**Hand-over after the visit: servo motor for woodworking machining centres**

The customer is an automation brand that sells drives and axes to builders of woodworking centres. It wants a 400 W low-inertia AC servo motor with an absolute encoder and no brake, made under contract and sold with its own drive and as a spare. Volume is 100,000 a year.

- **Output:** 1.27 N m at 3,000 rpm continuous, 4.45 N m peak, 6,000 rpm at most. Rotor inertia under 0.2 kg cm².
- **Drive:** runs from 230 V and feeds the motor 110 V three-phase, 2.65 A rated and 10.1 A peak.
- **Mounting, fixed by existing machines:** 60 mm square flange, pilot 50 h7 and 3 high, four M5 cap screws on a 70 mm circle, put in from the motor's side. Shaft standing out 30, its outer 24 in 14 h6, with a 5 x 5 x 20 key and an M4 end thread 15 deep.
- **Room:** at most 120 mm behind the mounting face. Labels aside, the body stays within the 60 mm square, except on the cable side, where 50 mm from the shaft's axis is free. Mass under 1.6 kg.
- **Shaft load:** 245 N radial, 5 mm from the shaft's end, with 74 N axial either way. Bearings should last 20,000 h at rated speed.
- **Position:** 24 bits a turn over RS-485 on 5 V. The turn count survives power-off, on a battery outside the motor.
- **Surroundings:** wood dust, hose water and gearbox oil at the shaft; IP67. Air up to 40 °C, motor bolted to a 250 x 250 x 6 mm aluminium plate. The label will say insulation class A, so 105 °C in the winding at rated torque.
- **Cables:** two leads of about 300 mm with the customer's sealed plugs: four poles on a 7.5 mm lead, eight on a 5.8 mm lead.
- **Price aim:** 90 dollars delivered. They compare offers on this first.

# The design

**How much iron fits between four screws**

1.27 N m at 3,000 rpm is 1.27 x 314 = 399 W, so rated torque and speed agree. The peak is 3.5 times the rated torque and sizes the iron. The rated torque sizes the cooling.

The mounting screws set the body. They sit 24.75 mm from each centre line, and an M5 cap screw's head is 8.5 across. If I cut each corner of the 60 mm square back to 20 mm from the centre lines, the head clears by 0.5. The section becomes a cross of two 60 x 40 bars. A stator bore of 54 then leaves 3.0 mm of wall at the flats and 2.5 at the filleted inner corners. I stop there.

For the rotor I weigh 26 mm against 30. At equal torque a 30 mm rotor can be shorter, but inertia still grows with the diameter squared. Over its 48 mm, the 26 mm rotor has 55 g of magnets at a mean 11.6 mm from the axis and 59 g of sheets at 8.8, which is 0.074 + 0.046 kg cm². The shaft inside and the sleeve bring it to 0.14. Shaft ends, balance rings, bearing rings and encoder hub add about 0.05. The 30 mm rotor would give 0.14 x 1.33 + 0.05 = 0.24, over the limit of 0.2. So it is 26 mm, in a bore of 26.7. Rated torque then means 24 kPa of shear at the bore (1.27 / (2π x 0.01335² x 0.048)). That is high for a motor without a fan, and heat will be the hard part.

**Winding and heat**

I use twelve teeth and ten poles. A one-piece lamination would be wound by a needle through slot mouths of 1.9 mm, and the needle's lane stays empty. Twelve separate T-shaped segments can be wound in the open and then closed into a ring. Each takes 52 turns of 0.55 mm wire, which is 12.4 mm² of copper in a 21 mm² coil side. Four coils in series make a phase: 208 turns of about 0.122 m, or 1.84 ohm.

I estimate 1.36 N m at 2.65 A with the magnets at 100 °C. Rated torque then takes 2.48 A and loses 3 x 2.48² x 1.84 x 1.37 = 47 W in the warm winding. At 10 A/mm² the coils can't rely on air, so I cast filled epoxy round the coil ends, out to the housing wall. It also buries the connection board and its live joints.

This heat sets the length of the cores. With 42 mm and 60 turns of 0.51 mm wire, rated torque would lose 55 W and bring the winding to about 115 °C, 10 over class A. With 48 mm the same estimate gives 40 + 75 x 47 / 55 = 104 °C. The rotor can hardly grow further: at 52 mm its inertia would pass the limit.

The segments are 96 sheets each of 0.5 mm M400-50A, stamped and bonded by their varnish. PBT insulators cover the ends and PET film lines the slots. The film needs a machine on the line: creasing 24 liners by hand at two minutes each would take 48 minutes a motor, which the price can't carry.

The housing is shrunk on with 0.08 mm of interference. Aluminium outgrows steel by 54 x 11e-6 x 75 = 0.045 mm over a 75 K rise, and the H7 bore may take another 0.03. That leaves 0.005 at worst, before the core's own tolerance, so retaining compound goes in as well. The peak torque asks little of it: 165 N round the whole ring.

**Rotor, shaft and bearings**

Twenty N48SH magnets sit in two rows, offset by 3 degrees against cogging. Ribs on the laminated core place them, and adhesive holds them. A stainless sleeve of 0.15 mm guards them and leaves a running gap of 0.35.

The radial load acts 37 mm ahead of the front bearing's centre, and the bearings are 75.5 apart. The front one carries 245 x 112.5 / 75.5 = 365 N, the rear one 120 N. With 74 N axial and 40 N of preload, the front bearing's equivalent load is about 430 N. A 6002, with 5.6 kN, would last about 12,000 h. A 6202, with 7.65 kN, gives (7,650 / 430)³ x 10⁶ / (60 x 3,000) = 31,000 h. It locates the shaft both ways. The rear 6000 floats against a wave washer. At 26 mm outside, it still passes the stator's bore, so the complete rotor goes in from the front.

The C45 shaft sees its highest nominal bending stress at the front of the rotor's seat: 245 x 37 x (65 / 75.5) / 270 = 29 MPa. The sharper circlip groove sees 245 x 31.5 / 287 = 27 MPa; a notch factor of 5 makes that 135, against about 250 that C45 endures. Between the bearings it bows about 0.008 mm, small against the gap. At peak torque the key's flank in the shaft sees 636 N on 38 mm², or 17 MPa.

**Housings**

At this volume both housings are die-cast A380, machined at seats, joints and holes. They weigh 0.36 kg. In iron they would weigh about 0.95 and take the motor past 1.6 kg. I considered an extruded body with two end shields, but it adds a sealed joint and puts the front bearing and the stator in different parts. In one casting, pilot, bearing seat and stator bore share a datum. The back is closed by a drawn 0.8 mm steel cover, cheaper than a third housing casting.

**Reading 24 bits**

A magnet and chip on the shaft's end would be short and cheap, but I don't trust it for 24 bits. I take a reflective glass disc with 1,024 lines, which is 10 bits, and one chip that interpolates 14 more. Lamp and receivers share that chip, and an absolute track on the disc gives it the position within the turn. It reads across 1.5 mm and tolerates 1.1 to 1.9. On the board's back, a controller passes the position to an RS-485 line driver. The hub is set to a gauge and locked by a set screw. The disc is centred on the turning shaft before it is bonded.

**Keeping water out and leads in**

A single-lip FKM seal faces its open side outward, so outside oil and water press the lip shut. O-rings close the retainer, the housing joint and the cover.

Leads leaving at the back would need a cap there. The power cap is 15 mm high, and 112 + 15 = 127 is over the limit, so both caps sit on the free side. In each, a rubber grommet seals the lead, a ring is crimped on the grommet's tail, and resin locks both. The phase cores run straight onto pads behind the housing's slot and are potted there. That saves a connector, but a torn power lead costs the stator. The earth core has its own screw on bare metal in the rear housing. The encoder lead ends in a latched plug and can be changed.

**Assembly and service**

1. Wind the segments, close the ring, solder the board, and drop the stator into the heated housing.
2. Fit the power cap, solder the phases through the empty bore, and pot.
3. Connect the earth and close the rear housing.
4. Stand the motor on its back, lay in shim and wave washer, lower the rotor, and fit the retainer with its seal.
5. Build the encoder, plug in its lead, and fit its cap and the cover.

To change bearings, the cover, encoder cap, board and hub come off first, then the shaft's key and the retainer, and the rotor comes out forwards.

**Check against the brief**

- **Rated 1.27 N m, 400 W:** 1.36 estimated warm at 2.65 A, less the drag of seal, bearings and core, still to be worked out; to be tested.
- **Peak 4.45 N m:** estimated 4.5 at 10.1 A with magnets at 100 °C, as saturation takes about 13% (1.36 x 10.1 / 2.65 x 0.87). There is hardly any margin; if that drag takes more than 0.05, the buyer has to allow more current. To be tested.
- **110 V at 3,000 rpm:** back voltage is 1.36 x 314 / (1.73 x 2.65) = 93 V, and resistance adds 11, before inductance. Cold magnets (1.49 N m) make it 102 + 7 = 109, so the inductance has to be worked out and, past 110, more voltage asked of the buyer. At 6,000 rpm the cold back voltage alone is 204, and the buyer must confirm that the drive gives it from 230 V. Both to be tested.
- **Winding at 105 °C:** not shown; the estimate is about 104, with a loss of 47 W where 55 x 65/75 = 48 is allowed. That sum scales the winding's loss alone, and longer cores also lose a little more themselves, and drag takes more current, so the drag and the core's loss at 250 Hz have to be worked out and the temperature tested. The film is good for 130, but the label is class A; past 105, the buyer has to accept class B or a lower rated torque.
- **Inertia:** met by calculation, 0.14 + 0.05 = 0.19 kg cm² against 0.2, with little to spare; to be measured.
- **Mounting and shaft end:** met: 60 mm flange, pilot 50 h7 x 3, four 5.5 holes on 70, shaft 14 h6 over 24 of its 30, key 5 x 5 x 20, M4 x 15.
- **Room and mass:** met, with 112.1 of 120 mm behind the face, 45 of 50 mm to the power cap's top, and by calculation about 1.5 of 1.6 kg, to be weighed.
- **Shaft load and bearing life:** fatigue life met by calculation, 31,000 h against 20,000 at the front (the rear has 4.6 kN for about 150 N); the grease's life in a hot motor is to be tested.
- **24 bits over RS-485, turn count:** the 24 bits are provided for by the encoder chip, the controller and the line driver, though the regulator that makes their 3.3 V from the 5 V isn't drawn and must go on the board. How turns are counted on the battery's 0.1 mA has to be worked out. Accuracy, the turn count on battery, and heat at the encoder's 105 °C socket are to be tested.
- **IP67:** to be tested, as are hose jets, which it doesn't cover. For dust the seal's track must be hardened to 55 HRC; that isn't in the model yet. The power cap's two screws run through the housing wall and rely on thread lock to seal.
- **Leads and plugs:** met, about 300 mm each, with four poles on 7.5 mm and eight on 5.8 mm.
- **Price:** not costed, so 90 dollars isn't shown until parts and labour are priced. Castings, the pressed cover, machine-fitted liners, the single encoder chip and the soldered phases serve it.

design.py (build123d, millimetres) builds the pieces and their assembly, and ends with product, the parts list, where each made piece names the folder of its shop programs. Its other words: bodies: what moves as one, the first standing still; joins: how the copies of a body hold; joints: a tree, each at 0 in the pose drawn; cables: drawn only; order: each copy with the way it comes from, and how far; show: about six seconds of the product at work; stands: false if it is held, hung or bolted down; mounted: what a wall, door or bench holds; part_of: the larger machine; in_place: wound, tied or threaded where it sits; carries: the load of its use; yearly: how many are made in a year; spec: the ratings, loads, sizes and flows of such a product; drives: what moves each axis; tolerances: datums, sizes and fits that matter, by piece. Part 1 of 2:

FILE: design.py
"""400 W low-inertia AC servo motor: 60 mm flange, keyed shaft, oil seal, absolute encoder, no brake.

Motor coordinates: z runs back from the mounting face, +x is the side with the cable caps, +y the side with the nameplate.
"""
import math
from functools import cache

from build123d import *


# Frame and mounting face (the usual 60 mm servo flange: pilot 50 h7, four M5 screws on a 70 circle)
# Face and pilot are masked and stay bare aluminium; the housing has one finish
FRAME, FLAT, EDGE_R, ROOT_R = 60, 40, 2, 3
FLANGE_T, FLANGE_R = 7.5, 3
BOLT_CIRCLE, BOLT_D = 70, 5.5
PILOT_D, PILOT_H = 50, 3
SEAM, SEAM_BREAK, REAR_L, LENGTH = 88, 0.3, 20, 112
REAR = SEAM + REAR_L
OUTER_DRAFT, INNER_DRAFT, PLASTIC_DRAFT = 1.1, 2.5, 1
LEAD_IN, PLAY, MOULD_R = 0.5, 0.02, 0.4

# Front bearing (6202) and its retainer
FRONT_BORE, FRONT_OD, FRONT_W, FRONT_RACE, FRONT_Z = 15, 35, 11, 21.4, 6.5
RECESS_D, RECESS_Z, CLAMP_GAP = 48, 2.1, 0.4  # the retainer clamps the bearing and stays clear of the floor
RETAINER_Z = RECESS_Z - CLAMP_GAP
SHOULDER_D, FRONT_WALL_Z = 30, 19
TROUGH_IN, TROUGH_OUT, TROUGH_Z = 16.5, 23, 17.3  # a cast trough keeps the wall off the coil ends
POCKET_IN, POCKET_OUT, POCKET_Z, FRONT_RIB_W, CAST_R = 20.3, 25.8, 4.4, 2.5, 0.8  # cored out between four ribs
SCREW_BOSS_D, SCREW_BOSS_Z = 4.2, 11  # round the retainer's screws
RETAINER_T, RETAINER_SCREW_R, RETAINER_NOTCH_D, RETAINER_SEAT = 4.5, 21.3, 4.8, 2.5
RETAINER_ANGLES = (0, 120, 240)
RETAINER_SPIGOT_D, RETAINER_D = FRONT_OD - 2 * PLAY, RECESS_D - 0.2
SEAL_OD, SEAL_W, SEAL_Z, SEAL_LIP_D, SEAL_LIP_T = 26, 7, -2.2, 23.5, 1
RETAINER_GROOVE_Z = 1.4  # from its back
CORD, GROOVE_W, GROOVE_DEPTH = 1.5, 2.1, 1.2  # radial O-rings

# Stator: twelve wound segments
# Wide teeth and open slots keep the iron out of deep saturation at 3.8 times the rated current
SLOTS, STATOR_D, STATOR_BORE, SHRINK_FIT = 12, 54, 26.7, 0.08
CORE_Z, CORE_L, LAMINATION = 24.5, 48, 0.5
CORE_END, SHEETS = CORE_Z + CORE_L, round(CORE_L / LAMINATION)
HALF_PITCH = 180 / SLOTS
TOOTH_W, YOKE_X, SHOE_X, TIP_T, TIP_ANGLE, SLOT_R = 4.5, 23.4, 14.5, 0.6, 11, 0.5
DOWEL_R, DOWEL_AT = 0.6, 25.5  # rib and groove in the yoke's edges
STEP_D = 52.6  # the bore in front of the stator's shoulder
LINER_T, LINER_LAP, LINER_R, LINER_MOUTH = 0.2, 2, 0.4, 0.3  # the liner laps each insulator by LINER_LAP
BRIDGE_T, WALL_T, WALL_W, WALL_H, LIP_T, LIP_W, LIP_H = LINER_LAP + LINER_T, 1.3, 11.6, 6, 1, 6.4, 3.8
PEG_X, PEG_D, PEG_L, PEG_PLAY, INSULATOR_BOSS_D = 25.3, 1.2, 2, 0.1, 1.8
STUD_D, STUD_X, STUD_HEAD_D, STUD_HEAD_H = 1.4, 25, 2.6, 0.4
COIL_IN, COIL_OUT, TURNS, WIRE_D, COIL_LEAD, TAIL_H = SHOE_X + LINER_T, YOKE_X - LINER_T, 52, 0.55, (21.6, 2.3), 0.4
RING_BOARD_OD, RING_BOARD_ID, RING_BOARD_T, RING_BOARD_Z = 52, 29, 1.2, CORE_END + WALL_H
COIL_HOLE_D, PHASE_PADS = 0.8, {"U": (24, 3.3), "V": (17.6, -0.9), "W": (24, -3.3)}
POTTING_END = 82.4

# Rotor: ten poles in two offset rows
POLES, SKEW, MAGNET_ARC, MAGNET_EDGE, MAGNET_CHAMFER, BOND_LINE = 10, 3, 31.5, 2.2, 0.4, 0.05
ROTOR_CORE_D, ROTOR_SEAT_D, PRESS_FIT = 20.5, 14, 0.02  # the seat is knurled; the knurl is left undrawn
LIGHTENING_D, LIGHTENING_R, POLE_RIB_W, POLE_RIB_H = 1.5, 8.6, 0.75, 0.5
SLEEVE_D, SLEEVE_T, SLEEVE_L = 26, 0.15, 50
BALANCE_D, BALANCE_T = 25, 2  # smaller than the magnets, so that the sleeve meets their chamfers first

# Shaft (14 h6 with a DIN 6885 A key and an M4 end thread)
SHAFT_D, SHAFT_OUT, SHAFT_USABLE, SHAFT_TAPER = 14, 30, 24, 1.5
KEY_W, KEY_L, KEY_DEPTH, KEY_MARGIN, KEY_FIT = 5, 20, 3, 1, 0.02
END_THREAD, END_THREAD_L = 4, 15
CIRCLIP_D, CIRCLIP_T, CIRCLIP_SLOT = 14.3, 1, 1.1  # DIN 471 groove
SEAL_TRACK_D, SEAL_TRACK_END = FRONT_BORE - 0.05, 3.8  # the seal's track lies inside DIN 3760's 15 h11, and the bearing passes over it
COLLAR_D, NECK_D, STUB_D, SHAFT_END = 19, 13, 8, 101.5
STUB_FLAT, STUB_FLAT_L, CENTRE_D = 3.5, 5, 2.5

# Rear housing and rear bearing (6000)
REAR_BORE, REAR_OD, REAR_W, REAR_RACE, REAR_Z = 10, 26, 8, 15.1, 83.5
WAVE_H, SHIM_ID, SHIM_T = 1.4, 19, 0.2  # the wave washer is 3.2 high when free and presses with 40 N, on a steel shim
REAR_SEAT = REAR_Z + REAR_W + WAVE_H + SHIM_T
SPIGOT_L, SPIGOT_ID, SPIGOT_GROOVE_Z, BOSS_D = 5, 48.5, 1.7, 32
WEB_Z, FLOOR_Z, FLOOR_HOLE_D, CHAMBER_D, RIB_Z, REAR_RIB_W = 92.5, 95, 18, 48.4, 85.5, 5
LOBE_CORE_D, LOBE_CORE_L = 4, 11.5  # cored holes ahead of the cover's screws
TIE_SCREW, TIE_SEAT, TIE_POCKET_X, TIE_POCKET_Y, TIE_POCKET_R = (16, 26.5), 103.5, 12.8, 20.6, 28
COVER_SCREW = (-15.5, 26)
COVER_RING_D, COVER_GROOVE_W, COVER_GROOVE_DEPTH = 50, 2, 1.15  # squeezes the cord by 15 to 30%
PAD_H, PAD_W = 1, 26
EARTH_R, EARTH_ANGLE, EARTH_TAG_ANGLE, EARTH_RIB_W = 20.1, 120, -98, 6
EARTH_FACE_D, EARTH_FACE_Z = 7.5, 86.5  # spot face, masked and bare
COVER_T, COVER_INSET, COVER_CORNER_R, DOME_FLAT_D, DOME_R = 0.8, 0.7, 0.8, 42.6, 1.6

# Encoder: one chip lights a reflective disc, reads its tracks and interpolates them
ENCODER_D, ENCODER_FLAT, ENCODER_WALL, ENCODER_H, ENCODER_COLLAR = 44, 16.5, 1.5, 9.7, 1.5
ENCODER_SCREW_R, ENCODER_ANGLES, ENCODER_BOSS_D, KEY_NOTCH_W = 18.7, (60, 180, 300), 5.5, 3.4
PIN_R, PIN_ANGLES, PIN_D, PIN_H, PIN_PLAY, PIN_HOLE_L, PIN_BOSS_D = 19.5, (120, 240), 2, 1.3, 0.05, 1.5, 3.2
BOARD_Z, BOARD_T, BOARD_FLAT, BOARD_HOLE_D = FLOOR_Z + ENCODER_H, 1.6, 16, 2.7
CONTROLLER_SIZE, CONTROLLER_AT, DRIVER_SIZE, DRIVER_AT = (5, 5, 0.9), (-4, 6), (5, 6, 1.6), (3, -9)  # on the board's back
RECEIVER_W, RECEIVER_T, READ_GAP = 5, 0.9, 1.5  # the chip reads at 1.1 to 1.9, and up to 0.4 beside its track
DISC_D, DISC_T, DISC_PLAY, TRACK_R = 28, 1, 0.2, 12  # the disc is centred within its play on the turning shaft, then bonded
DISC_Z = BOARD_Z - RECEIVER_T - READ_GAP - DISC_T
HUB_D, HUB_L, HUB_FLANGE_D, HUB_FLANGE_T = 12, 7.5, 17, 4.2  # a loose rotor lands with this flange on the body's floor, after 0.6
HUB_THREAD, HUB_SCREW_L, HUB_SCREW_Z = 2.5, 4, DISC_Z - HUB_FLANGE_T / 2
SOCKET_X, SOCKET_WAYS, SOCKET_PITCH, SOCKET_SIZE, PLUG_OUT, PLUG_MID = 14, 7, 1.25, (4.05, 12, 4.25), 2.3, 2.05

# Cable caps: x across the motor, y along it, z outward
CAP_WALL, CAP_NOTCH_R, CAP_EDGE_R = 1.7, 3.1, 0.6
SKIRT_W, SKIRT_H, GASKET_T, GASKET_WEB = 0.9, 1.2, 1.5, 1  # the skirt stops on the housing with the gasket squeezed by a fifth
COLLAR_T, POWER_COLLAR_L, SIGNAL_COLLAR_L, GASKET_HOLE_D, BUSH_SQUEEZE, BUSH_FLANGE_T = 0.8, 3, 7.5, 2.6, 0.4, 1
POWER_CAP, POWER_CAP_Z, POWER_SEAT, POWER_CAP_R = (21, 25, 15), 71.5, 9, 1
POWER_SCREWS = ((7.5, 3), (-7.5, 3))
POWER_LEAD_D, POWER_ENTRY_D, POWER_ENTRY_H, POWER_FRONT_T = 7.5, 9.3, 7.3, 3
POWER_SLOT, POWER_SLOT_Y, POWER_CORE_D, CORE_PITCH = (8.8, 3.4), 9, 1.6, 1.8
POWER_LANES, EARTH_BEND_X, EARTH_BEND_R = {"W": -1.5, "V": -0.5, "earth": 0.5, "U": 1.5}, 26, 5
SIGNAL_CAP, SIGNAL_CAP_Y, SIGNAL_CAP_Z, SIGNAL_SEAT, SIGNAL_CAP_R = (24, 19, 11.5), 2.5, 98.3, 8, 1.5
SIGNAL_SCREWS = ((8.8, 5.6), (-8.8, -5.6))
SPOUT_ANGLE, SPOUT_REACH, SPOUT_SHIFT, SPOUT_W, SPOUT_T = -45, 11.7, 1.4, 10.6, 3.4
SIGNAL_LEAD_D, SIGNAL_ENTRY_D, SIGNAL_ENTRY_H = 5.8, 7.2, 5.6
SIGNAL_WINDOW, SIGNAL_WINDOW_Y, SIGNAL_WINDOW_L, SIGNAL_CORE_D = (13, 6, 2), 1, 9.8, 0.8  # passes the board plug on its cores
CAP_PEG, CAP_PEG_D, CAP_PEG_L, CAP_PEG_HOLE = (8.8, 2.3), 1.6, 2, (1.9, 2.6)  # lets the cap seat one way round only
BUSH_FLANGE_H, BUSH_TAIL_T, CRIMP_SQUEEZE, CRIMP_T, CRIMP_L = 0.6, 0.8, 0.6, 0.6, 3.5
# Resin fills each cap as far as the jacket's end, and keys on ribs; the power lead's jacket keeps the live cores off its ring
POWER_JACKET, SIGNAL_JACKET = POWER_FRONT_T + BUSH_FLANGE_T + CRIMP_L + 2.5, SPOUT_T + BUSH_FLANGE_T + CRIMP_L + 0.5
ANCHOR_RIB_R, POWER_RIB_Y, SIGNAL_RIB_X = 0.9, -5.5, -0.5

# Labels, left blank
NAMEPLATE, NAMEPLATE_Z, CAUTION_LABEL, LABEL_T, LABEL_R = (28, 52), 55.7, (12.5, 20.5), 0.1, 0.5

# Screws (ISO 7045): thread -> pitch, head diameter, head height, clearance hole
SCREWS = {2: (0.4, 4, 1.6, 2.4), 2.5: (0.45, 5, 2.1, 2.9), 3: (0.5, 5.6, 2.4, 3.4)}
# Tapped holes: thread, depth of thread, depth of drill
RETAINER_TAP, TIE_TAP, COVER_TAP = (2, 6.3, 7.3), (3, 10.5, 12), (2.5, 6, 7)
ENCODER_TAP, EARTH_TAP, SIGNAL_CAP_TAP = (2.5, 6.2, 7.2), (3, 5.8, 7), (2.5, 4.8, 5.8)
END_TAP = (END_THREAD, END_THREAD_L, END_THREAD_L + 2)

BASE = (Align.CENTER, Align.CENTER, Align.MIN)


def polar(r, angle):
    return r * math.cos(math.radians(angle)), r * math.sin(math.radians(angle))


def slope(angle):
    return math.tan(math.radians(angle))


def pinwheel(x, y):
    return [(x, y), (-y, x), (-x, -y), (y, -x)]


def tap_drill(thread):
    return round(thread - (0.7 if thread == 4 else SCREWS[thread][0]), 2)


BOLTS = [polar(BOLT_CIRCLE / 2, a) for a in (45, 135, 225, 315)]
RETAINER_SCREWS = [polar(RETAINER_SCREW_R, a) for a in RETAINER_ANGLES]
ENCODER_SCREWS = [polar(ENCODER_SCREW_R, a) for a in ENCODER_ANGLES]
TIE_SCREWS, COVER_SCREWS = pinwheel(*TIE_SCREW), pinwheel(*COVER_SCREW)
EARTH_SCREW = polar(EARTH_R, EARTH_ANGLE)
ENCODER_PINS = [polar(PIN_R, a) for a in PIN_ANGLES]
TOOTH_ANGLES = [HALF_PITCH * (2 * k + 1) for k in range(SLOTS)]
POWER_CORE_Z = POWER_CAP_Z + POWER_SLOT_Y
POWER_FACE = Plane((FRAME / 2, 0, POWER_CAP_Z), (0, 1, 0), (1, 0, 0))
SIGNAL_FACE = Plane((FRAME / 2 + PAD_H, SIGNAL_CAP_Y, SIGNAL_CAP_Z), (0, 1, 0), (1, 0, 0))
# Where each lead enters its cap; z points into the cap
POWER_ENTRY = Plane((0, -POWER_CAP[1] / 2, POWER_ENTRY_H), (1, 0, 0), (0, 1, 0))
SIGNAL_ENTRY = Plane(Vector(SPOUT_REACH, SPOUT_SHIFT, SIGNAL_ENTRY_H).rotate(Axis.Z, SPOUT_ANGLE), (0, 0, 1), (*polar(-1, SPOUT_ANGLE), 0))


def section(*points):
    """Half section through (radius, z) points, to be revolved about Z."""
    with BuildSketch(Plane.XZ) as half:
        Polygon(*points, align=None)
    return half.sketch


def ring_section(bore, outside, z0, z1):
    return section((bore / 2, z0), (outside / 2, z0), (outside / 2, z1), (bore / 2, z1))


def tapped_hole(thread, length, depth):
    """A blind tapped hole that runs down from z = 0 and ends in the drill's point."""
    core = tap_drill(thread) / 2
    profile = section((0, 0), (thread / 2, 0), (thread / 2, -length), (core, -length), (core, -depth), (0, -depth - core * slope(20)))
    return Solid.revolve(profile.face(), 360, Axis.Z)


def locating_pin(d, length):
    """A moulded pin that stands on z = 0, with its lead-in."""
    profile = section((0, 0), (d / 2, 0), (d / 2, length - 0.3), (d / 2 - 0.3, length), (0, length))
    return Solid.revolve(profile.face(), 360, Axis.Z)


# Housings

def frame_outline(inset=0.0):
    """The body's section: a square with a relief in each corner for the mounting screws."""
    with BuildSketch() as outline:
        RectangleRounded(FRAME - 2 * inset, FLAT - 2 * inset, EDGE_R - inset)
        RectangleRounded(FLAT - 2 * inset, FRAME - 2 * inset, EDGE_R - inset)
        fillet(outline.vertices().sort_by_distance((0, 0, 0))[:4], ROOT_R + inset)
    return outline.sketch


def tie_pocket(quarter, grow):
    """Room for the head of one of the four screws that tie the housings together."""
    with BuildSketch() as pocket:
        with Locations((TIE_POCKET_X - grow, TIE_POCKET_Y - grow)):
            Rectangle(12, 12, align=(Align.MIN, Align.MIN))
        Circle(TIE_POCKET_R - grow, mode=Mode.SUBTRACT)
        fillet(pocket.vertices().sort_by_distance((0, 0, 0))[:2], COVER_CORNER_R)
    return Rot(0, 0, 90 * quarter) * pocket.sketch


def cored_pockets(inner, outer, ribs, mouth, floor):
    """The room between two radii, parted by ribs (angle: width), with draft and a rounded floor."""
    with BuildPart() as pockets:
        with BuildSketch(Plane.XY.offset(mouth)) as mouths:
            Circle(outer)
            Circle(inner, mode=Mode.SUBTRACT)
            for angle, width in ribs.items():
                with Locations(Rot(0, 0, angle)):
                    Rectangle(outer + 1, width, align=(Align.MIN, Align.CENTER), mode=Mode.SUBTRACT)
            fillet(mouths.vertices(), 1.8)
        extrude(amount=floor - mouth, taper=INNER_DRAFT)
        fillet(pockets.edges().filter_by_position(Axis.Z, floor - 0.01, floor + 0.01), CAST_R)
    return pockets.part


@cache
def main_housing_body():
    """Flange and body with the cored pockets round the bearing seat, before any bore."""
    with BuildPart() as body:
        with BuildSketch():
            RectangleRounded(FRAME, FRAME, FLANGE_R)
        extrude(amount=FLANGE_T)
        extrude(frame_outline(), amount=SEAM)
        add(cored_pockets(POCKET_IN, POCKET_OUT, dict.fromkeys((0, 90, 180, 270), FRONT_RIB_W), FRONT_WALL_Z + 1, POCKET_Z), mode=Mode.SUBTRACT)
        revolve(section((TROUGH_IN, FRONT_WALL_Z + 0.5), (TROUGH_OUT, TROUGH_Z), (POCKET_OUT, TROUGH_Z), (POCKET_OUT + 0.1, FRONT_WALL_Z + 0.5)), mode=Mode.SUBTRACT)
        with BuildSketch(Plane.XY.offset(SCREW_BOSS_Z)):
            with PolarLocations(RETAINER_SCREW_R - 1, len(RETAINER_ANGLES), RETAINER_ANGLES[0]):
                SlotCenterToCenter(2, SCREW_BOSS_D)
        extrude(amount=POCKET_Z - SCREW_BOSS_Z, taper=-INNER_DRAFT)
    return body.part


@cache
def make_main_housing():
    shoulder_z, c = FRONT_Z + FRONT_W, LEAD_IN
    with BuildPart() as housing:
        add(main_housing_body())
        chamfer(housing.faces().sort_by(Axis.Z)[-1].outer_wire().edges(), SEAM_BREAK)
        revolve(section((0, 0), (PILOT_D / 2, 0), (PILOT_D / 2, 0.4 - PILOT_H), (PILOT_D / 2 - 0.4, -PILOT_H), (0, -PILOT_H)))
        # Retainer recess, bearing seat, shoulder and stator bore
        revolve(section(
            (0, -PILOT_H), (RECESS_D / 2 + 0.3, -PILOT_H), (RECESS_D / 2, 0.3 - PILOT_H), (RECESS_D / 2, RECESS_Z),
            (FRONT_OD / 2 + c, RECESS_Z), (FRONT_OD / 2, RECESS_Z + 2 * c), (FRONT_OD / 2, shoulder_z), (SHOULDER_D / 2, shoulder_z),
            (SHOULDER_D / 2, FRONT_WALL_Z), (STEP_D / 2, FRONT_WALL_Z), (STEP_D / 2, CORE_Z), (STATOR_D / 2, CORE_Z),
            (STATOR_D / 2, SEAM - 2 * c), (STATOR_D / 2 + c, SEAM), (0, SEAM)), mode=Mode.SUBTRACT)
        with Locations(*[Location((x, y, 0), (180, 0, 0)) for x, y in BOLTS]):
            CounterSinkHole(BOLT_D / 2, BOLT_D / 2 + 0.3, FLANGE_T + 1, 90)
        with Locations(*[Location((x, y, RECESS_Z), (180, 0, 0)) for x, y in RETAINER_SCREWS]):
            add(tapped_hole(*RETAINER_TAP), mode=Mode.SUBTRACT)
        with Locations(*[(x, y, SEAM) for x, y in TIE_SCREWS]):
            add(tapped_hole(*TIE_TAP), mode=Mode.SUBTRACT)
        # Slot for the power cores, and the cap's two threads
        with BuildSketch(POWER_FACE):
            with Locations((0, POWER_SLOT_Y)):
                SlotOverall(*POWER_SLOT)
            with Locations(*POWER_SCREWS):
                Circle(2.5 / 2)
        extrude(amount=-6, mode=Mode.SUBTRACT)
    return housing.part


def signal_window(inset):
    with BuildSketch() as window:
        with Locations((0, SIGNAL_WINDOW_Y)):
            RectangleRounded(SIGNAL_WINDOW[0] - 2 * inset, SIGNAL_WINDOW[1] - 2 * inset, SIGNAL_WINDOW[2] - inset)
    return window.sketch


@cache
def rear_housing_body():
    """Drafted body, cap pad, spigot stock and cored pockets; z = 0 is the seam."""
    web, rib = WEB_Z - SEAM, RIB_Z - SEAM
    with BuildPart() as body:
        extrude(frame_outline(), amount=REAR_L, taper=OUTER_DRAFT)
        with BuildSketch():
            with Locations((FRAME / 2, SIGNAL_CAP_Y)):
                Rectangle(2 * PAD_H + 1.3, PAD_W)
        extrude(amount=REAR_L, taper=OUTER_DRAFT)
        widen = (REAR - TIE_SEAT) * slope(INNER_DRAFT)
        for quarter in range(4):
            loft([Pos(0, 0, TIE_SEAT - SEAM) * tie_pocket(quarter, 0), Pos(0, 0, REAR_L) * tie_pocket(quarter, widen)], mode=Mode.SUBTRACT)
        # Spigot and bearing boss, with the ribs between them that take the encoder and earth screws
        revolve(ring_section(0, STATOR_D - PLAY, -SPIGOT_L, 0))
        taper = (rib + SPIGOT_L) * slope(INNER_DRAFT)
        revolve(section((BOSS_D / 2 - taper, -SPIGOT_L), (SPIGOT_ID / 2 + taper, -SPIGOT_L), (SPIGOT_ID / 2, rib), (BOSS_D / 2, rib)), mode=Mode.SUBTRACT)
        add(cored_pockets(BOSS_D / 2 + 0.1, SPIGOT_ID / 2 - 0.1, {EARTH_ANGLE: EARTH_RIB_W, **dict.fromkeys(ENCODER_ANGLES, REAR_RIB_W)}, rib, web), mode=Mode.SUBTRACT)
        with Locations(*COVER_SCREWS):
            Cone(LOBE_CORE_D / 2, LOBE_CORE_D / 2 - LOBE_CORE_L * slope(INNER_DRAFT), LOBE_CORE_L, align=BASE, mode=Mode.SUBTRACT)
        # Encoder chamber
        floor_r = CHAMBER_D / 2 - (REAR - FLOOR_Z) * slope(INNER_DRAFT)
        chamber = section((0, FLOOR_Z - SEAM), (floor_r, FLOOR_Z - SEAM), (CHAMBER_D / 2, REAR_L), (0, REAR_L))
        revolve(chamber, mode=Mode.SUBTRACT)
        fillet([edge for edge in body.edges().filter_by(GeomType.CIRCLE) if abs(edge.radius - floor_r) < 0.01], CAST_R)
    return body.part


def make_rear_housing():
    spigot_r, seat_z, floor, c = (STATOR_D - PLAY) / 2, REAR_SEAT - SEAM, FLOOR_Z - SEAM, LEAD_IN
    with BuildPart() as housing:
        add(rear_housing_body())
        revolve(section((spigot_r - c, -SPIGOT_L), (spigot_r + 1, -SPIGOT_L), (spigot_r + 1, c - SPIGOT_L), (spigot_r, c - SPIGOT_L)), mode=Mode.SUBTRACT)
        revolve(ring_section(STATOR_D - 2 * GROOVE_DEPTH, STATOR_D, -SPIGOT_GROOVE_Z - GROOVE_W, -SPIGOT_GROOVE_Z), mode=Mode.SUBTRACT)
        # Bearing seat, and the register for the encoder body
        revolve(section(
            (0, -SPIGOT_L), (REAR_OD / 2 + c, -SPIGOT_L), (REAR_OD / 2, c - SPIGOT_L), (REAR_OD / 2, seat_z), (FLOOR_HOLE_D / 2, seat_z),
            (FLOOR_HOLE_D / 2, floor - 0.3), (FLOOR_HOLE_D / 2 + 0.3, floor), (0, floor)), mode=Mode.SUBTRACT)
        revolve(ring_section(COVER_RING_D, COVER_RING_D + 2 * COVER_GROOVE_W, REAR_L - COVER_GROOVE_DEPTH, REAR_L), mode=Mode.SUBTRACT)
        with Locations(*TIE_SCREWS):
            Cylinder(SCREWS[3][3] / 2, REAR_L, align=BASE, mode=Mode.SUBTRACT)
        with Locations(*[(x, y, REAR_L) for x, y in COVER_SCREWS]):
            add(tapped_hole(*COVER_TAP), mode=Mode.SUBTRACT)
        with Locations(*[(x, y, floor) for x, y in ENCODER_SCREWS]):
            add(tapped_hole(*ENCODER_TAP), mode=Mode.SUBTRACT)
        with Locations((*ENCODER_PINS[-1], floor)):
            Hole(PIN_D / 2 + PIN_PLAY, PIN_HOLE_L)
        with Locations(Location((*EARTH_SCREW, EARTH_FACE_Z - SEAM), (180, 0, 0))):
            Cylinder(EARTH_FACE_D / 2, SPIGOT_L, align=BASE, mode=Mode.SUBTRACT)
            add(tapped_hole(*EARTH_TAP), mode=Mode.SUBTRACT)
        with Locations(Pos(0, 0, -SEAM) * SIGNAL_FACE.location):
            Box(2 * PAD_W, 2 * REAR_L, PAD_H, align=BASE, mode=Mode.SUBTRACT)
            with Locations(*SIGNAL_SCREWS):
                add(tapped_hole(*SIGNAL_CAP_TAP), mode=Mode.SUBTRACT)
            with Locations(CAP_PEG):
                Hole(CAP_PEG_HOLE[0] / 2, CAP_PEG_HOLE[1])
        extrude(Pos(0, 0, -SEAM) * SIGNAL_FACE.location * signal_window(0), amount=-SIGNAL_WINDOW_L, mode=Mode.SUBTRACT)
    return housing.part


@cache
def retainer_body():
    """The ring with its three screw notches; z = 0 is its back."""
    with BuildPart() as body:
        revolve(ring_section(0, RECESS_D + 2, -RETAINER_T, 0))
        with BuildSketch(Plane.XY.offset(-RETAINER_SEAT)):
            with PolarLocations(RETAINER_SCREW_R + 3, len(RETAINER_ANGLES), RETAINER_ANGLES[0]):
                SlotCenterToCenter(6, RETAINER_NOTCH_D)
        extrude(amount=RETAINER_SEAT - RETAINER_T, taper=-2 * INNER_DRAFT, mode=Mode.SUBTRACT)
    return body.part


def make_retainer():
    nose, seal_floor, spigot_r = FRONT_Z - RETAINER_Z, SEAL_Z + SEAL_W - RETAINER_Z, RETAINER_SPIGOT_D / 2
    groove_r, rim_r, c = FRONT_OD / 2 - GROOVE_DEPTH, RETAINER_D / 2, LEAD_IN
    with BuildPart() as retainer:
        add(retainer_body())
        revolve(ring_section(2 * rim_r, RECESS_D + 4, -RETAINER_T, 0), mode=Mode.SUBTRACT)
        # Spigot with its O-ring groove; its nose bears on the bearing's outer ring
        revolve(section(
            (0, 0), (spigot_r, 0), (spigot_r, RETAINER_GROOVE_Z), (groove_r, RETAINER_GROOVE_Z), (groove_r, RETAINER_GROOVE_Z + GROOVE_W),
            (spigot_r, RETAINER_GROOVE_Z + GROOVE_W), (spigot_r, nose - 0.4), (spigot_r - 0.4, nose), (0, nose)))
        # Seat of the shaft seal (DIN 3760, 26 H8)
        revolve(section(
            (0, -RETAINER_T), (SEAL_OD / 2 + c, -RETAINER_T), (SEAL_OD / 2, c - RETAINER_T), (SEAL_OD / 2, seal_floor), (SEAL_LIP_D / 2, seal_floor),
            (SEAL_LIP_D / 2, seal_floor + SEAL_LIP_T), (SHOULDER_D / 2, seal_floor + SEAL_LIP_T), (SHOULDER_D / 2, nose), (0, nose)), mode=Mode.SUBTRACT)
        with Locations(*RETAINER_SCREWS):
            Hole(SCREWS[2][3] / 2)
    return retainer.part


def dome_section(offset, reach):
    """All that lies under the cover's underside, or under a surface that far above it."""
    height, flat_r = LENGTH - REAR - COVER_T, DOME_FLAT_D / 2
    crown, foot = DOME_R + offset, DOME_R + COVER_T - offset
    lean = math.acos(1 - height / (crown + foot))
    waist = (flat_r + crown * math.sin(lean), height + offset - crown * (1 - math.cos(lean)))
    toe = (flat_r + (crown + foot) * math.sin(lean), offset)
    with BuildSketch(Plane.XZ) as half:
        with BuildLine():
            Polyline(toe, (reach, offset), (reach, -10), (0, -10), (0, height + offset), (flat_r, height + offset))
            RadiusArc((flat_r, height + offset), waist, crown)
            RadiusArc(waist, toe, -foot)
        make_face()
    return half.sketch


def make_rear_cover():
    with BuildSketch() as outline:
        add(frame_outline(COVER_INSET))
        add([tie_pocket(quarter, COVER_INSET - 0.2) for quarter in range(4)], mode=Mode.SUBTRACT)
        for corner in pinwheel(TIE_POCKET_X, FRAME / 2):
            fillet(outline.vertices().sort_by_distance(corner)[0], COVER_CORNER_R)
        with Locations(*COVER_SCREWS):
            Circle(SCREWS[2.5][3] / 2, mode=Mode.SUBTRACT)
    with BuildPart() as cover:
        revolve(dome_section(COVER_T, FRAME))
        revolve(dome_section(0, FRAME), mode=Mode.SUBTRACT)
        extrude(outline.sketch, amount=LENGTH - REAR, both=True, mode=Mode.INTERSECT)
    return cover.part


# Stator; a segment's tooth lies along +x

TOOTH_TIP = polar(STATOR_BORE / 2 + TIP_T, TIP_ANGLE)
COIL_CORE = TOOTH_W / 2 + LINER_T
FLAP_T = LINER_T / math.cos(math.radians(HALF_PITCH))


def segment_outline():
    outer_r, bore_r = (STATOR_D + SHRINK_FIT) / 2, STATOR_BORE / 2
    flank = [polar(bore_r, TIP_ANGLE), TOOTH_TIP, (SHOE_X, TOOTH_W / 2), (YOKE_X, TOOTH_W / 2), (YOKE_X, YOKE_X * slope(HALF_PITCH)), polar(outer_r, HALF_PITCH)]
    other = [(x, -y) for x, y in flank]
    with BuildSketch() as outline:
        with BuildLine():
            Polyline(*flank)
            Polyline(*other)
            ThreePointArc(flank[0], (bore_r, 0), other[0])
            ThreePointArc(flank[-1], (outer_r, 0), other[-1])
        make_face()
        fillet([v for v in outline.vertices() if abs(abs(v.Y) - TOOTH_W / 2) < 0.01], SLOT_R)
        with Locations(polar(DOWEL_AT, -HALF_PITCH)):
            Circle(DOWEL_R - PLAY)
        with Locations(polar(DOWEL_AT, HALF_PITCH)):
            Circle(DOWEL_R, mode=Mode.SUBTRACT)
        with Locations((PEG_X, 0)):
            Circle((PEG_D + PEG_PLAY) / 2, mode=Mode.SUBTRACT)
    return outline.sketch


def make_stator_lamination():
    with BuildPart() as lamination:
        extrude(segment_outline(), amount=LAMINATION, dir=(0, 0, 1))
    return lamination.part


@cache
def make_slot_liner():
    """Film all round one side of a coil: across the slot's mouth, along tooth and yoke, and back as the barrier between two phases.

    It stands out past both ends of the core and laps the insulators. The flap is folded down after winding.
    """
    def flap(x, inset=0.0):
        return x, x * slope(HALF_PITCH) - inset

    outside = [(SHOE_X, TOOTH_W / 2), (YOKE_X, TOOTH_W / 2), flap(YOKE_X)]
    inside = [(COIL_IN, COIL_CORE), (COIL_OUT, COIL_CORE), flap(COIL_OUT, FLAP_T)]
    tip, toe = COIL_IN + LINER_MOUTH, flap(SHOE_X)[1]
    with BuildPart() as liner:
        with BuildSketch() as film:
            Polygon((SHOE_X, toe), *outside, flap(tip), flap(tip, FLAP_T), *inside[::-1], (COIL_IN, toe), align=None)
            for outer, inner, radius in zip(outside, inside, (LINER_R, SLOT_R, LINER_R)):
                fillet(film.vertices().sort_by_distance(outer)[0], radius)
                fillet(film.vertices().sort_by_distance(inner)[0], radius - LINER_T)
        extrude(amount=CORE_L / 2 + LINER_LAP, both=True)
    return liner.part


@cache
def make_front_insulator():
    """Sits on the core's end at z = 0, between the two liners: a bridge for the wire, an inner lip, an outer wall, and a peg in the yoke."""
    with BuildPart() as insulator:
        with Locations(((SHOE_X + YOKE_X) / 2, 0)):
            Box(YOKE_X - SHOE_X + LIP_T, TOOTH_W, BRIDGE_T, align=BASE)
        fillet(insulator.edges().filter_by(Axis.X).group_by(Axis.Z)[-1], 0.5)
        for x, thick, wide, high in ((SHOE_X - LIP_T / 2, LIP_T, LIP_W, LIP_H), (YOKE_X + WALL_T / 2, WALL_T, WALL_W, WALL_H)):
            with BuildSketch():
                with Locations((x, 0)):
                    Rectangle(thick, wide)
            extrude(amount=high, taper=PLASTIC_DRAFT)
        with BuildSketch():
            SlotCenterPoint((PEG_X - 0.4, 0), (PEG_X, 0), INSULATOR_BOSS_D)
        extrude(amount=BRIDGE_T, taper=PLASTIC_DRAFT)
        with BuildSketch():
            with Locations((PEG_X, 0)):
                Circle(PEG_D / 2)
        extrude(amount=-PEG_L, taper=PLASTIC_DRAFT)
    return insulator.part


@cache
def make_rear_insulator(staked=True):
    """The same with a post, and a stud that is melted over the connection board."""
    tail = STUD_HEAD_H * (STUD_HEAD_D / STUD_D) ** 2
    with BuildPart() as insulator:
        add(make_front_insulator())
        with BuildSketch():
            SlotCenterPoint((PEG_X - 0.4, 0), (PEG_X, 0), INSULATOR_BOSS_D + 0.2)
        extrude(amount=WALL_H, taper=PLASTIC_DRAFT)
        with Locations((STUD_X, 0, WALL_H)):
            Cylinder(STUD_D / 2, RING_BOARD_T + (0 if staked else tail), align=BASE)
        if staked:
            with Locations((STUD_X, 0, WALL_H + RING_BOARD_T)):
                Cylinder(STUD_HEAD_D / 2, STUD_HEAD_H, align=BASE)
    return insulator.part


@cache
def make_coil():
    """One tooth's winding with its two ends. All twelve are wound alike; the connection board reverses every second one."""
    # Its six layers, with room for 14, 13, 11, 8, 5 and 2 turns, are drawn as one block that deepens toward the yoke
    half_l = CORE_L / 2 + BRIDGE_T
    with BuildPart() as coil:
        for x in (COIL_IN, COIL_OUT):
            build = x * slope(HALF_PITCH) - FLAP_T - COIL_CORE
            with BuildSketch(Plane.YZ.offset(x)):
                RectangleRounded(2 * (COIL_CORE + build), 2 * (half_l + build), build + LINER_T)
        loft()
        with BuildSketch(Plane.YZ):
            RectangleRounded(2 * COIL_CORE, 2 * half_l, LINER_T)
        extrude(amount=YOKE_X, mode=Mode.SUBTRACT)
        toe, heel = coil.faces().sort_by(Axis.X)[0], coil.faces().sort_by(Axis.X)[-1]
        chamfer(toe.inner_wires()[0].edges() + heel.edges(), 0.6 * (SLOT_R - LINER_T))
        with Locations((COIL_LEAD[0], COIL_LEAD[1], half_l + 1), (COIL_LEAD[0], -COIL_LEAD[1], half_l + 1)):
            Cylinder(WIRE_D / 2, WALL_H + RING_BOARD_T + TAIL_H - BRIDGE_T - 1, align=BASE)
    return coil.part


def ring_board_outline():
    with BuildSketch() as outline:
        Circle(RING_BOARD_OD / 2)
        Circle(RING_BOARD_ID / 2, mode=Mode.SUBTRACT)
        with PolarLocations(STUD_X + 1, SLOTS, TOOTH_ANGLES[0]):
            SlotCenterToCenter(2, STUD_D + 0.2, mode=Mode.SUBTRACT)
    return outline.sketch


def make_connection_board():
    with BuildPart() as board:
        with BuildSketch():
            add(ring_board_outline())
            with PolarLocations(0, SLOTS, TOOTH_ANGLES[0]):
                with Locations(COIL_LEAD, (COIL_LEAD[0], -COIL_LEAD[1])):
                    Circle(COIL_HOLE_D / 2, mode=Mode.SUBTRACT)
        extrude(amount=RING_BOARD_T)
    return board.part


# Places within a segment, whose z = 0 is the mounting face
COIL_AT = Pos(0, 0, CORE_Z + CORE_L / 2)
LINERS_AT = (COIL_AT, COIL_AT * Rot(180, 0, 0))
FRONT_INSULATOR_AT, REAR_INSULATOR_AT = Pos(0, 0, CORE_Z) * Rot(180, 0, 0), Pos(0, 0, CORE_END)


def make_potting():
    """Resin, cast under vacuum in the housing round a mandrel in the bore.

    It joins the coil ends to the wall, shuts the slots, and buries the board with every live joint and the cores.
    """
    bore_r, boss_r, hub_z = STATOR_BORE / 2, FRONT_OD / 2 + 1, FRONT_WALL_Z - 1
    mouth = [Vector(p).rotate(Axis.Z, -HALF_PITCH) for p in (polar(bore_r - 1, TIP_ANGLE), TOOTH_TIP, (SHOE_X, TOOTH_W / 2))]
    with BuildPart() as potting:
        revolve(section((0, FRONT_WALL_Z), (TROUGH_IN, FRONT_WALL_Z), (TROUGH_IN, hub_z), (boss_r, hub_z), (boss_r, POCKET_Z - 1),
                        (STATOR_D / 2 - 0.3, POCKET_Z - 1), (STATOR_D / 2 - 0.3, CORE_Z), (0, CORE_Z)))
        add(make_main_housing(), mode=Mode.SUBTRACT)
        revolve(ring_section(0, STATOR_D, CORE_END, POTTING_END))
        with BuildSketch(Plane.XY.offset(CORE_Z)):
            with PolarLocations(0, SLOTS):
                Polygon(*[(p.X, p.Y) for p in mouth], (math.hypot(SHOE_X, SHOE_X * slope(HALF_PITCH)), 0), *[(p.X, -p.Y) for p in mouth[::-1]], align=None)
        extrude(amount=CORE_L, dir=(0, 0, 1))
        with Locations(Rot(0, 0, HALF_PITCH)):
            Cylinder(bore_r, SEAM, align=BASE, mode=Mode.SUBTRACT)
        # What soaks in between the wires, inside the liners, is left undrawn
        with BuildSketch(Plane.XY.offset(CORE_Z - LINER_LAP)):
            RegularPolygon(YOKE_X, SLOTS, major_radius=False)
            RegularPolygon(SHOE_X, SLOTS, major_radius=False, mode=Mode.SUBTRACT)
        extrude(amount=CORE_L + 2 * LINER_LAP, mode=Mode.SUBTRACT)
        for part in (COIL_AT * make_coil(), FRONT_INSULATOR_AT * make_front_insulator(), REAR_INSULATOR_AT * make_rear_insulator()):
            with PolarLocations(0, SLOTS, TOOTH_ANGLES[0]):
                add(part, mode=Mode.SUBTRACT)
        extrude(Pos(0, 0, RING_BOARD_Z) * ring_board_outline(), amount=RING_BOARD_T, dir=(0, 0, 1), mode=Mode.SUBTRACT)
        # The phase cores lie straight on their pads; the earth core turns out through the resin's back
        for name, lane in POWER_LANES.items():
            inlet = Vector(FRAME / 2, lane * CORE_PITCH, POWER_CORE_Z)
            with BuildLine() as way:
                if name in PHASE_PADS:
                    Line(inlet, (PHASE_PADS[name][0] - POWER_CORE_D / 2, inlet.Y, inlet.Z))
                else:
                    corner = Vector(EARTH_BEND_X - EARTH_BEND_R, inlet.Y, inlet.Z)
                    FilletPolyline(inlet, corner, corner + Vector(0, 0, 2 * EARTH_BEND_R), radius=EARTH_BEND_R)
            with BuildSketch(Plane(inlet, z_dir=(-1, 0, 0))):
                Circle(POWER_CORE_D / 2 + 0.05)
            sweep(path=way.wire(), mode=Mode.SUBTRACT)
    return potting.part.solids().sort_by(SortBy.VOLUME)[-1]


# Rotor

def shaft_profile():
    """(radius, z) along the shaft's outside, from the drive end to the encoder stub."""
    c, step = LEAD_IN, SHAFT_USABLE - SHAFT_OUT
    end, track, journal, seat = SHAFT_D / 2, SEAL_TRACK_D / 2, FRONT_BORE / 2, (ROTOR_SEAT_D + PRESS_FIT) / 2
    stub, seat_end, stub_z = (STUB_D - PLAY) / 2, CORE_END + BALANCE_T + c, REAR_Z + REAR_W + c
    return [
        (end - c, -SHAFT_OUT), (end, c - SHAFT_OUT), (end, step), (track, step + SHAFT_TAPER), (track, SEAL_TRACK_END), (journal, SEAL_TRACK_END + c),
        (journal, FRONT_Z - CIRCLIP_SLOT), (CIRCLIP_D / 2, FRONT_Z - CIRCLIP_SLOT), (CIRCLIP_D / 2, FRONT_Z), (journal, FRONT_Z),
        (journal, FRONT_Z + FRONT_W), (COLLAR_D / 2, FRONT_Z + FRONT_W), (COLLAR_D / 2, CORE_Z - BALANCE_T), (seat, CORE_Z - BALANCE_T),
        (seat, seat_end), (NECK_D / 2, seat_end + SHAFT_TAPER), (NECK_D / 2, REAR_Z), (REAR_BORE / 2, REAR_Z),
        (REAR_BORE / 2, stub_z - c), (REAR_BORE / 2 - c, stub_z), (stub, stub_z), (stub, SHAFT_END - c), (stub - c, SHAFT_END)]


KEY_Z = KEY_MARGIN + KEY_L / 2 - SHAFT_OUT
KEY_FLOOR = Plane((SHAFT_D / 2 - KEY_DEPTH, 0, KEY_Z), (0, 0, 1), (1, 0, 0))


def make_shaft():
    with BuildPart() as shaft:
        revolve(section((0, -SHAFT_OUT), *shaft_profile(), (0, SHAFT_END)))
        with BuildSketch(KEY_FLOOR):
            SlotOverall(KEY_L, KEY_W - KEY_FIT)
        extrude(amount=KEY_W, mode=Mode.SUBTRACT)
        with Locations((STUB_FLAT, 0, SHAFT_END)):
            Box(STUB_D, STUB_D, STUB_FLAT_L, align=(Align.MIN, Align.CENTER, Align.MAX), mode=Mode.SUBTRACT)
        # A 60 degree centre in each end, and the end thread
        with Locations(Location((0, 0, -SHAFT_OUT), (180, 0, 0))):
            add(tapped_hole(*END_TAP), mode=Mode.SUBTRACT)
            CounterSinkHole(0.5, END_THREAD / 2 + 0.3, 5, 60)
        revolve(section((0, SHAFT_END), (CENTRE_D / 2, SHAFT_END), (0, SHAFT_END - CENTRE_D / 2 / slope(30))), mode=Mode.SUBTRACT)
    return shaft.part


def make_rotor_lamination():
    """Ribs between the poles place the magnets. They lie half the skew off the middle between the holes: a pack turned over on the same guide pins is the second row."""
    with BuildPart() as lamination:
        with BuildSketch():
            Circle(ROTOR_CORE_D / 2)
            with PolarLocations(ROTOR_CORE_D / 2 - POLE_RIB_H, POLES, 180 / POLES - SKEW / 2):
                SlotOverall(4 * POLE_RIB_H, POLE_RIB_W)
            Circle(ROTOR_SEAT_D / 2, mode=Mode.SUBTRACT)
            with PolarLocations(LIGHTENING_R, POLES):
                Circle(LIGHTENING_D / 2, mode=Mode.SUBTRACT)
        extrude(amount=LAMINATION)
    return lamination.part


def make_magnet():
    """Crowned against cogging, and chamfered at both ends for the sleeve."""
    inner, crown = ROTOR_CORE_D / 2 + BOND_LINE, SLEEVE_D / 2 - SLEEVE_T - BOND_LINE
    with BuildPart() as magnet:
        with BuildSketch():
            with BuildLine():
                seat = ThreePointArc(polar(inner, -MAGNET_ARC / 2), (inner, 0), polar(inner, MAGNET_ARC / 2))
                back = ThreePointArc(polar(inner + MAGNET_EDGE, -MAGNET_ARC / 2), (crown, 0), polar(inner + MAGNET_EDGE, MAGNET_ARC / 2))
                Line(seat @ 0, back @ 0)
                Line(seat @ 1, back @ 1)
            make_face()
        extrude(amount=CORE_L / 2, dir=(0, 0, 1))
        chamfer(magnet.edges().filter_by(GeomType.CIRCLE).sort_by(Axis.X)[-2:], MAGNET_CHAMFER)
    return magnet.part


def make_magnet_sleeve():
    with BuildPart() as sleeve:
        revolve(ring_section(SLEEVE_D - 2 * SLEEVE_T, SLEEVE_D, -SLEEVE_L / 2, SLEEVE_L / 2))
    return sleeve.part


def make_balance_ring():
    with BuildPart() as ring:
        revolve(ring_section(ROTOR_SEAT_D, BALANCE_D, 0, BALANCE_T))
    return ring.part


# Encoder

def make_encoder_hub():
    """z = 0 is the disc's seat. The hub slides on the stub to a gauge, which sets the reading gap; a set screw on the stub's flat locks and clocks it."""
    bore_r, pilot_r, c = STUB_D / 2, (HUB_D - DISC_PLAY) / 2, 0.3
    with BuildPart() as hub:
        revolve(section(
            (bore_r + c, -HUB_L), (HUB_D / 2 - c, -HUB_L), (HUB_D / 2, c - HUB_L), (HUB_D / 2, -HUB_FLANGE_T), (HUB_FLANGE_D / 2, -HUB_FLANGE_T),
            (HUB_FLANGE_D / 2, 0), (pilot_r, 0), (pilot_r, DISC_T - c), (pilot_r - c, DISC_T), (bore_r, DISC_T), (bore_r, c - HUB_L)))
        with BuildSketch(Plane.YZ):
            with Locations((0, HUB_SCREW_Z - DISC_Z)):
                Circle(HUB_THREAD / 2)
        extrude(amount=HUB_FLANGE_D, mode=Mode.SUBTRACT)
    return hub.part


def make_code_disc():
    with BuildPart() as disc:
        revolve(ring_section(HUB_D, DISC_D, 0, DISC_T))
    return disc.part


def d_outline(flat, inset=0.0):
    """Round, with a flat that leaves the signal cores their way."""
    with BuildSketch() as outline:
        Circle(ENCODER_D / 2 - inset)
        with Locations((flat - inset, 0)):
            Rectangle(ENCODER_D, ENCODER_D, align=(Align.MIN, Align.CENTER), mode=Mode.SUBTRACT)
        fillet(outline.vertices().group_by(Axis.X)[-1], 3 - inset)
    return outline.sketch


def make_encoder_body():
    """A cup round the disc. Its collar centres it on the bearing and a pin clocks it; two pins on its rim place the board."""
    collar_r = FLOOR_HOLE_D / 2 - 0.05
    with BuildPart() as body:
        extrude(d_outline(ENCODER_FLAT), amount=ENCODER_H, taper=PLASTIC_DRAFT)
        with BuildSketch(Plane.XY.offset(ENCODER_H)):
            add(d_outline(ENCODER_FLAT, ENCODER_WALL - 0.1))
            with Locations(*[Rot(0, 0, a) * Pos(ENCODER_SCREW_R + 2, 0) for a in ENCODER_ANGLES]):
                SlotCenterToCenter(4, ENCODER_BOSS_D, mode=Mode.SUBTRACT)
            with Locations(*[Rot(0, 0, a) * Pos(PIN_R + 2, 0) for a in PIN_ANGLES]):
                SlotCenterToCenter(4, PIN_BOSS_D, mode=Mode.SUBTRACT)
        extrude(amount=ENCODER_WALL - ENCODER_H, taper=PLASTIC_DRAFT, mode=Mode.SUBTRACT)
        fillet(body.edges().filter_by_position(Axis.Z, ENCODER_WALL - 0.01, ENCODER_WALL + 0.01), MOULD_R)
        revolve(section((0, 0), (collar_r, 0), (collar_r, 0.3 - ENCODER_COLLAR), (collar_r - 0.3, -ENCODER_COLLAR), (0, -ENCODER_COLLAR)))
        Hole(collar_r - ENCODER_WALL)
        # Way for the key to the hub's set screw
        with BuildSketch(Plane.XY.offset(HUB_SCREW_Z - FLOOR_Z - KEY_NOTCH_W / 2)):
            with Locations((ENCODER_FLAT, 0)):
                Rectangle(4 * ENCODER_WALL, KEY_NOTCH_W)
        extrude(amount=ENCODER_H, taper=-PLASTIC_DRAFT, mode=Mode.SUBTRACT)
        with Locations(*[(x, y, ENCODER_H) for x, y in ENCODER_PINS], Location((*ENCODER_PINS[-1], 0), (180, 0, 0))):
            add(locating_pin(PIN_D, PIN_H))
        with Locations(*[(x, y, ENCODER_H / 2) for x, y in ENCODER_SCREWS]):
            Cone(SCREWS[2.5][3] / 2 - 0.05, SCREWS[2.5][3] / 2 + 0.05, ENCODER_H, mode=Mode.SUBTRACT)
    return body.part


def make_encoder_board():
    with BuildPart() as board:
        with BuildSketch():
            add(d_outline(BOARD_FLAT))
            with Locations(*ENCODER_SCREWS):
                Circle(BOARD_HOLE_D / 2, mode=Mode.SUBTRACT)
            with Locations(*ENCODER_PINS):
                Circle((PIN_D + PIN_PLAY) / 2, mode=Mode.SUBTRACT)
        extrude(amount=BOARD_T)
    return board.part


def make_photo_receiver():
    with BuildPart() as receiver:
        Box(RECEIVER_W, RECEIVER_W, RECEIVER_T, align=BASE)
    return receiver.part


def chip(size):
    with BuildPart() as package:
        Box(*size, align=BASE)
    return package.part


def plug_outline(play):
    """Side view of the JST GH plug's nose, with the barb of its latch; x = 0 is the socket's mouth."""
    with BuildSketch(Plane.XZ) as outline:
        low, high, barb = 0.6 - play, 3.3 + play, play - 1.4
        Polygon((0, low), (-3, low), (-3, high), (-2.4, high), (barb, high + 0.4), (barb, high), (0, high), align=None)
    return outline.sketch


def make_encoder_socket():
    with BuildPart() as socket:
        Box(*SOCKET_SIZE, align=(Align.MAX, Align.CENTER, Align.MIN))
        extrude(plug_outline(0.05), amount=SOCKET_SIZE[1] / 2 - 0.9, both=True, mode=Mode.SUBTRACT)
    return socket.part


def make_encoder_plug():
    with BuildPart() as plug:
        extrude(plug_outline(0), amount=SOCKET_SIZE[1] / 2 - 0.95, both=True)
        with Locations((0, 0, PLUG_MID)):
            Box(PLUG_OUT, SOCKET_SIZE[1] - 1.5, 3.3, align=(Align.MIN, Align.CENTER, Align.CENTER))
    return plug.part


# Cable caps

def cap_outline(size, corner, inset):
    with BuildSketch() as outline:
        RectangleRounded(size[0] - 2 * inset, size[1] - 2 * inset, max(corner - inset, 0.6))
    return outline.sketch

def screw_notches(screws, radius, corner):
    """Reliefs round a cap's screw heads, open to the side, or to both sides of a corner."""
    with BuildSketch() as notches:
        for x, y in screws:
            with Locations((x + math.copysign(10 - radius, x), y + math.copysign(10 - radius, y) * corner)):
                RectangleRounded(20, 20 if corner else 2 * radius, radius - 0.01)
    return notches.sketch


def power_room():
    """The cap's hollow, which leaves a thick front wall for the lead and a pillar round each screw."""
    width, length, height = POWER_CAP
    with BuildPart() as room:
        with BuildSketch():
            add(cap_outline(POWER_CAP, POWER_CAP_R, CAP_WALL))
            with Locations((0, POWER_FRONT_T - length / 2)):
                Rectangle(width, length, align=(Align.CENTER, Align.MAX), mode=Mode.SUBTRACT)
            add(screw_notches(POWER_SCREWS, CAP_NOTCH_R + 0.85, False), mode=Mode.SUBTRACT)
            with Locations((width / 2 - CAP_WALL, POWER_RIB_Y), (CAP_WALL - width / 2, POWER_RIB_Y)):
                Circle(ANCHOR_RIB_R, mode=Mode.SUBTRACT)
        extrude(amount=height - CAP_WALL, taper=PLASTIC_DRAFT / 2)
        fillet(room.edges().group_by(Axis.Z)[-1], MOULD_R)
    return room.part


def make_power_cap():
    height = POWER_CAP[2]
    with BuildPart() as cap:
        extrude(cap_outline(POWER_CAP, POWER_CAP_R, 0), amount=height, taper=PLASTIC_DRAFT)
        fillet(cap.edges().group_by(Axis.Z)[-1], CAP_EDGE_R)
        extrude(Pos(0, 0, POWER_SEAT) * screw_notches(POWER_SCREWS, CAP_NOTCH_R - 0.1, False), amount=height, taper=-PLASTIC_DRAFT, mode=Mode.SUBTRACT)
        add(power_room(), mode=Mode.SUBTRACT)
        extrude(cap_outline(POWER_CAP, POWER_CAP_R, SKIRT_W), amount=SKIRT_H, mode=Mode.SUBTRACT)
        with Locations(*[(x, y, POWER_SEAT / 2) for x, y in POWER_SCREWS]):
            Cone(SCREWS[2.5][3] / 2 + 0.05, SCREWS[2.5][3] / 2 - 0.05, POWER_SEAT, mode=Mode.SUBTRACT)
        with Locations(POWER_ENTRY):
            Cylinder(POWER_ENTRY_D / 2, POWER_FRONT_T + 0.5, align=BASE, mode=Mode.SUBTRACT)
    return cap.part


def signal_room():
    wall = CAP_WALL - 0.2
    with BuildPart() as room:
        with BuildSketch():
            add(cap_outline(SIGNAL_CAP, SIGNAL_CAP_R, wall))
            with Locations(Rot(0, 0, SPOUT_ANGLE) * Pos(SPOUT_REACH - SPOUT_T, 0)):
                Rectangle(20, 40, align=(Align.MIN, Align.CENTER), mode=Mode.SUBTRACT)
            add(screw_notches(SIGNAL_SCREWS, CAP_NOTCH_R + 1.2, True), mode=Mode.SUBTRACT)
            with Locations((SIGNAL_RIB_X, wall - SIGNAL_CAP[1] / 2)):
                Circle(ANCHOR_RIB_R, mode=Mode.SUBTRACT)
        extrude(amount=SIGNAL_CAP[2] - wall, taper=PLASTIC_DRAFT / 2)
        fillet(room.edges().group_by(Axis.Z)[-1], MOULD_R)
    return room.part


def make_encoder_cap():
    height = SIGNAL_CAP[2]
    with BuildPart() as cap:
        extrude(cap_outline(SIGNAL_CAP, SIGNAL_CAP_R, 0), amount=height, taper=PLASTIC_DRAFT)
        fillet(cap.edges().group_by(Axis.Z)[-1], CAP_EDGE_R)
        with Locations(Rot(0, 0, SPOUT_ANGLE) * Pos(SPOUT_REACH - 1, 0)):
            Box(20, 40, height, align=(Align.MIN, Align.CENTER, Align.MIN), mode=Mode.SUBTRACT)
        with BuildSketch():
            with Locations(Rot(0, 0, SPOUT_ANGLE) * Pos(SPOUT_REACH, SPOUT_SHIFT)):
                Rectangle(SPOUT_REACH, SPOUT_W, align=(Align.MAX, Align.CENTER))
        extrude(amount=height, taper=PLASTIC_DRAFT)
        extrude(Pos(0, 0, SIGNAL_SEAT) * screw_notches(SIGNAL_SCREWS, CAP_NOTCH_R, True), amount=height, taper=-PLASTIC_DRAFT, mode=Mode.SUBTRACT)
        add(signal_room(), mode=Mode.SUBTRACT)
        extrude(signal_gasket_outline(0), amount=SKIRT_H, mode=Mode.SUBTRACT)
        with Locations(Location((*CAP_PEG, SKIRT_H), (180, 0, 0))):
            add(locating_pin(CAP_PEG_D, SKIRT_H + CAP_PEG_L))
        with Locations(*[(x, y, SIGNAL_SEAT / 2) for x, y in SIGNAL_SCREWS]):
            Cone(SCREWS[2.5][3] / 2 + 0.05, SCREWS[2.5][3] / 2 - 0.05, SIGNAL_SEAT, mode=Mode.SUBTRACT)
        with Locations(SIGNAL_ENTRY):
            Cylinder(SIGNAL_ENTRY_D / 2, SPOUT_T + 0.5, align=BASE, mode=Mode.SUBTRACT)
    return cap.part


def signal_gasket_outline(play):
    with BuildSketch() as outline:
        add(cap_outline(SIGNAL_CAP, SIGNAL_CAP_R, SKIRT_W + play))
        with Locations(Rot(0, 0, SPOUT_ANGLE) * Pos(SPOUT_REACH - SKIRT_W - play, 0)):
            Rectangle(20, 40, align=(Align.MIN, Align.CENTER), mode=Mode.SUBTRACT)
    return outline.sketch


def make_power_gasket():
    """Its rim lies in the cap's skirt; its collar lines the slot in the housing, holds the four cores in a row and dams the resin."""
    with BuildPart() as gasket:
        extrude(cap_outline(POWER_CAP, POWER_CAP_R, SKIRT_W + 0.1), amount=GASKET_T)
        add(Pos(0, 0, GASKET_WEB) * power_room(), mode=Mode.SUBTRACT)
        with BuildSketch():
            with Locations((0, POWER_SLOT_Y)):
                SlotOverall(*POWER_SLOT)
        extrude(amount=-POWER_COLLAR_L)
        with BuildSketch():
            with Locations((0, POWER_SLOT_Y)):
                SlotOverall(POWER_SLOT[0] - 2 * COLLAR_T, POWER_SLOT[1] - 2 * COLLAR_T)
            with Locations(*POWER_SCREWS):
                Circle(GASKET_HOLE_D / 2)
        extrude(amount=POWER_COLLAR_L, both=True, mode=Mode.SUBTRACT)
    return gasket.part


def make_encoder_gasket():
    with BuildPart() as gasket:
        extrude(signal_gasket_outline(0.1), amount=GASKET_T)
        add(Pos(0, 0, GASKET_WEB) * signal_room(), mode=Mode.SUBTRACT)
        extrude(signal_window(0), amount=-SIGNAL_COLLAR_L)
        extrude(signal_window(COLLAR_T), amount=SIGNAL_COLLAR_L, both=True, mode=Mode.SUBTRACT)
        with Locations(*SIGNAL_SCREWS):
            Hole(GASKET_HOLE_D / 2)
        with Locations(CAP_PEG):
            Hole(CAP_PEG_D / 2)
    return gasket.part


def lead_bush(lead_d, entry_d, wall):
    """Rubber sleeve squeezed between a lead and its cap, with a flange inside and a tail for the crimp ring."""
    skin_r, flange_r, tail_r, back = (entry_d + BUSH_SQUEEZE) / 2, entry_d / 2 + BUSH_FLANGE_H, lead_d / 2 + BUSH_TAIL_T, wall + BUSH_FLANGE_T
    with BuildPart() as bush:
        revolve(section((lead_d / 2, 0.3), (skin_r - 0.3, 0.3), (skin_r, 0.9), (skin_r, wall), (flange_r, wall),
                        (flange_r, back), (tail_r, back), (tail_r, back + CRIMP_L), (lead_d / 2, back + CRIMP_L)))
    return bush.part


def make_power_bush():
    return lead_bush(POWER_LEAD_D, POWER_ENTRY_D, POWER_FRONT_T)


def make_encoder_bush():
    return lead_bush(SIGNAL_LEAD_D, SIGNAL_ENTRY_D, SPOUT_T)


def crimp_ring(lead_d):
    """Squeezes the bush's tail onto the jacket. It is crimped on the bench, before the lead is drawn back into its cap."""
    bore = lead_d + 2 * BUSH_TAIL_T - CRIMP_SQUEEZE
    with BuildPart() as ring:
        revolve(ring_section(bore, bore + 2 * CRIMP_T, 0, CRIMP_L))
    return ring.part


def make_power_crimp_ring():
    return crimp_ring(POWER_LEAD_D)


def make_encoder_crimp_ring():
    return crimp_ring(SIGNAL_LEAD_D)
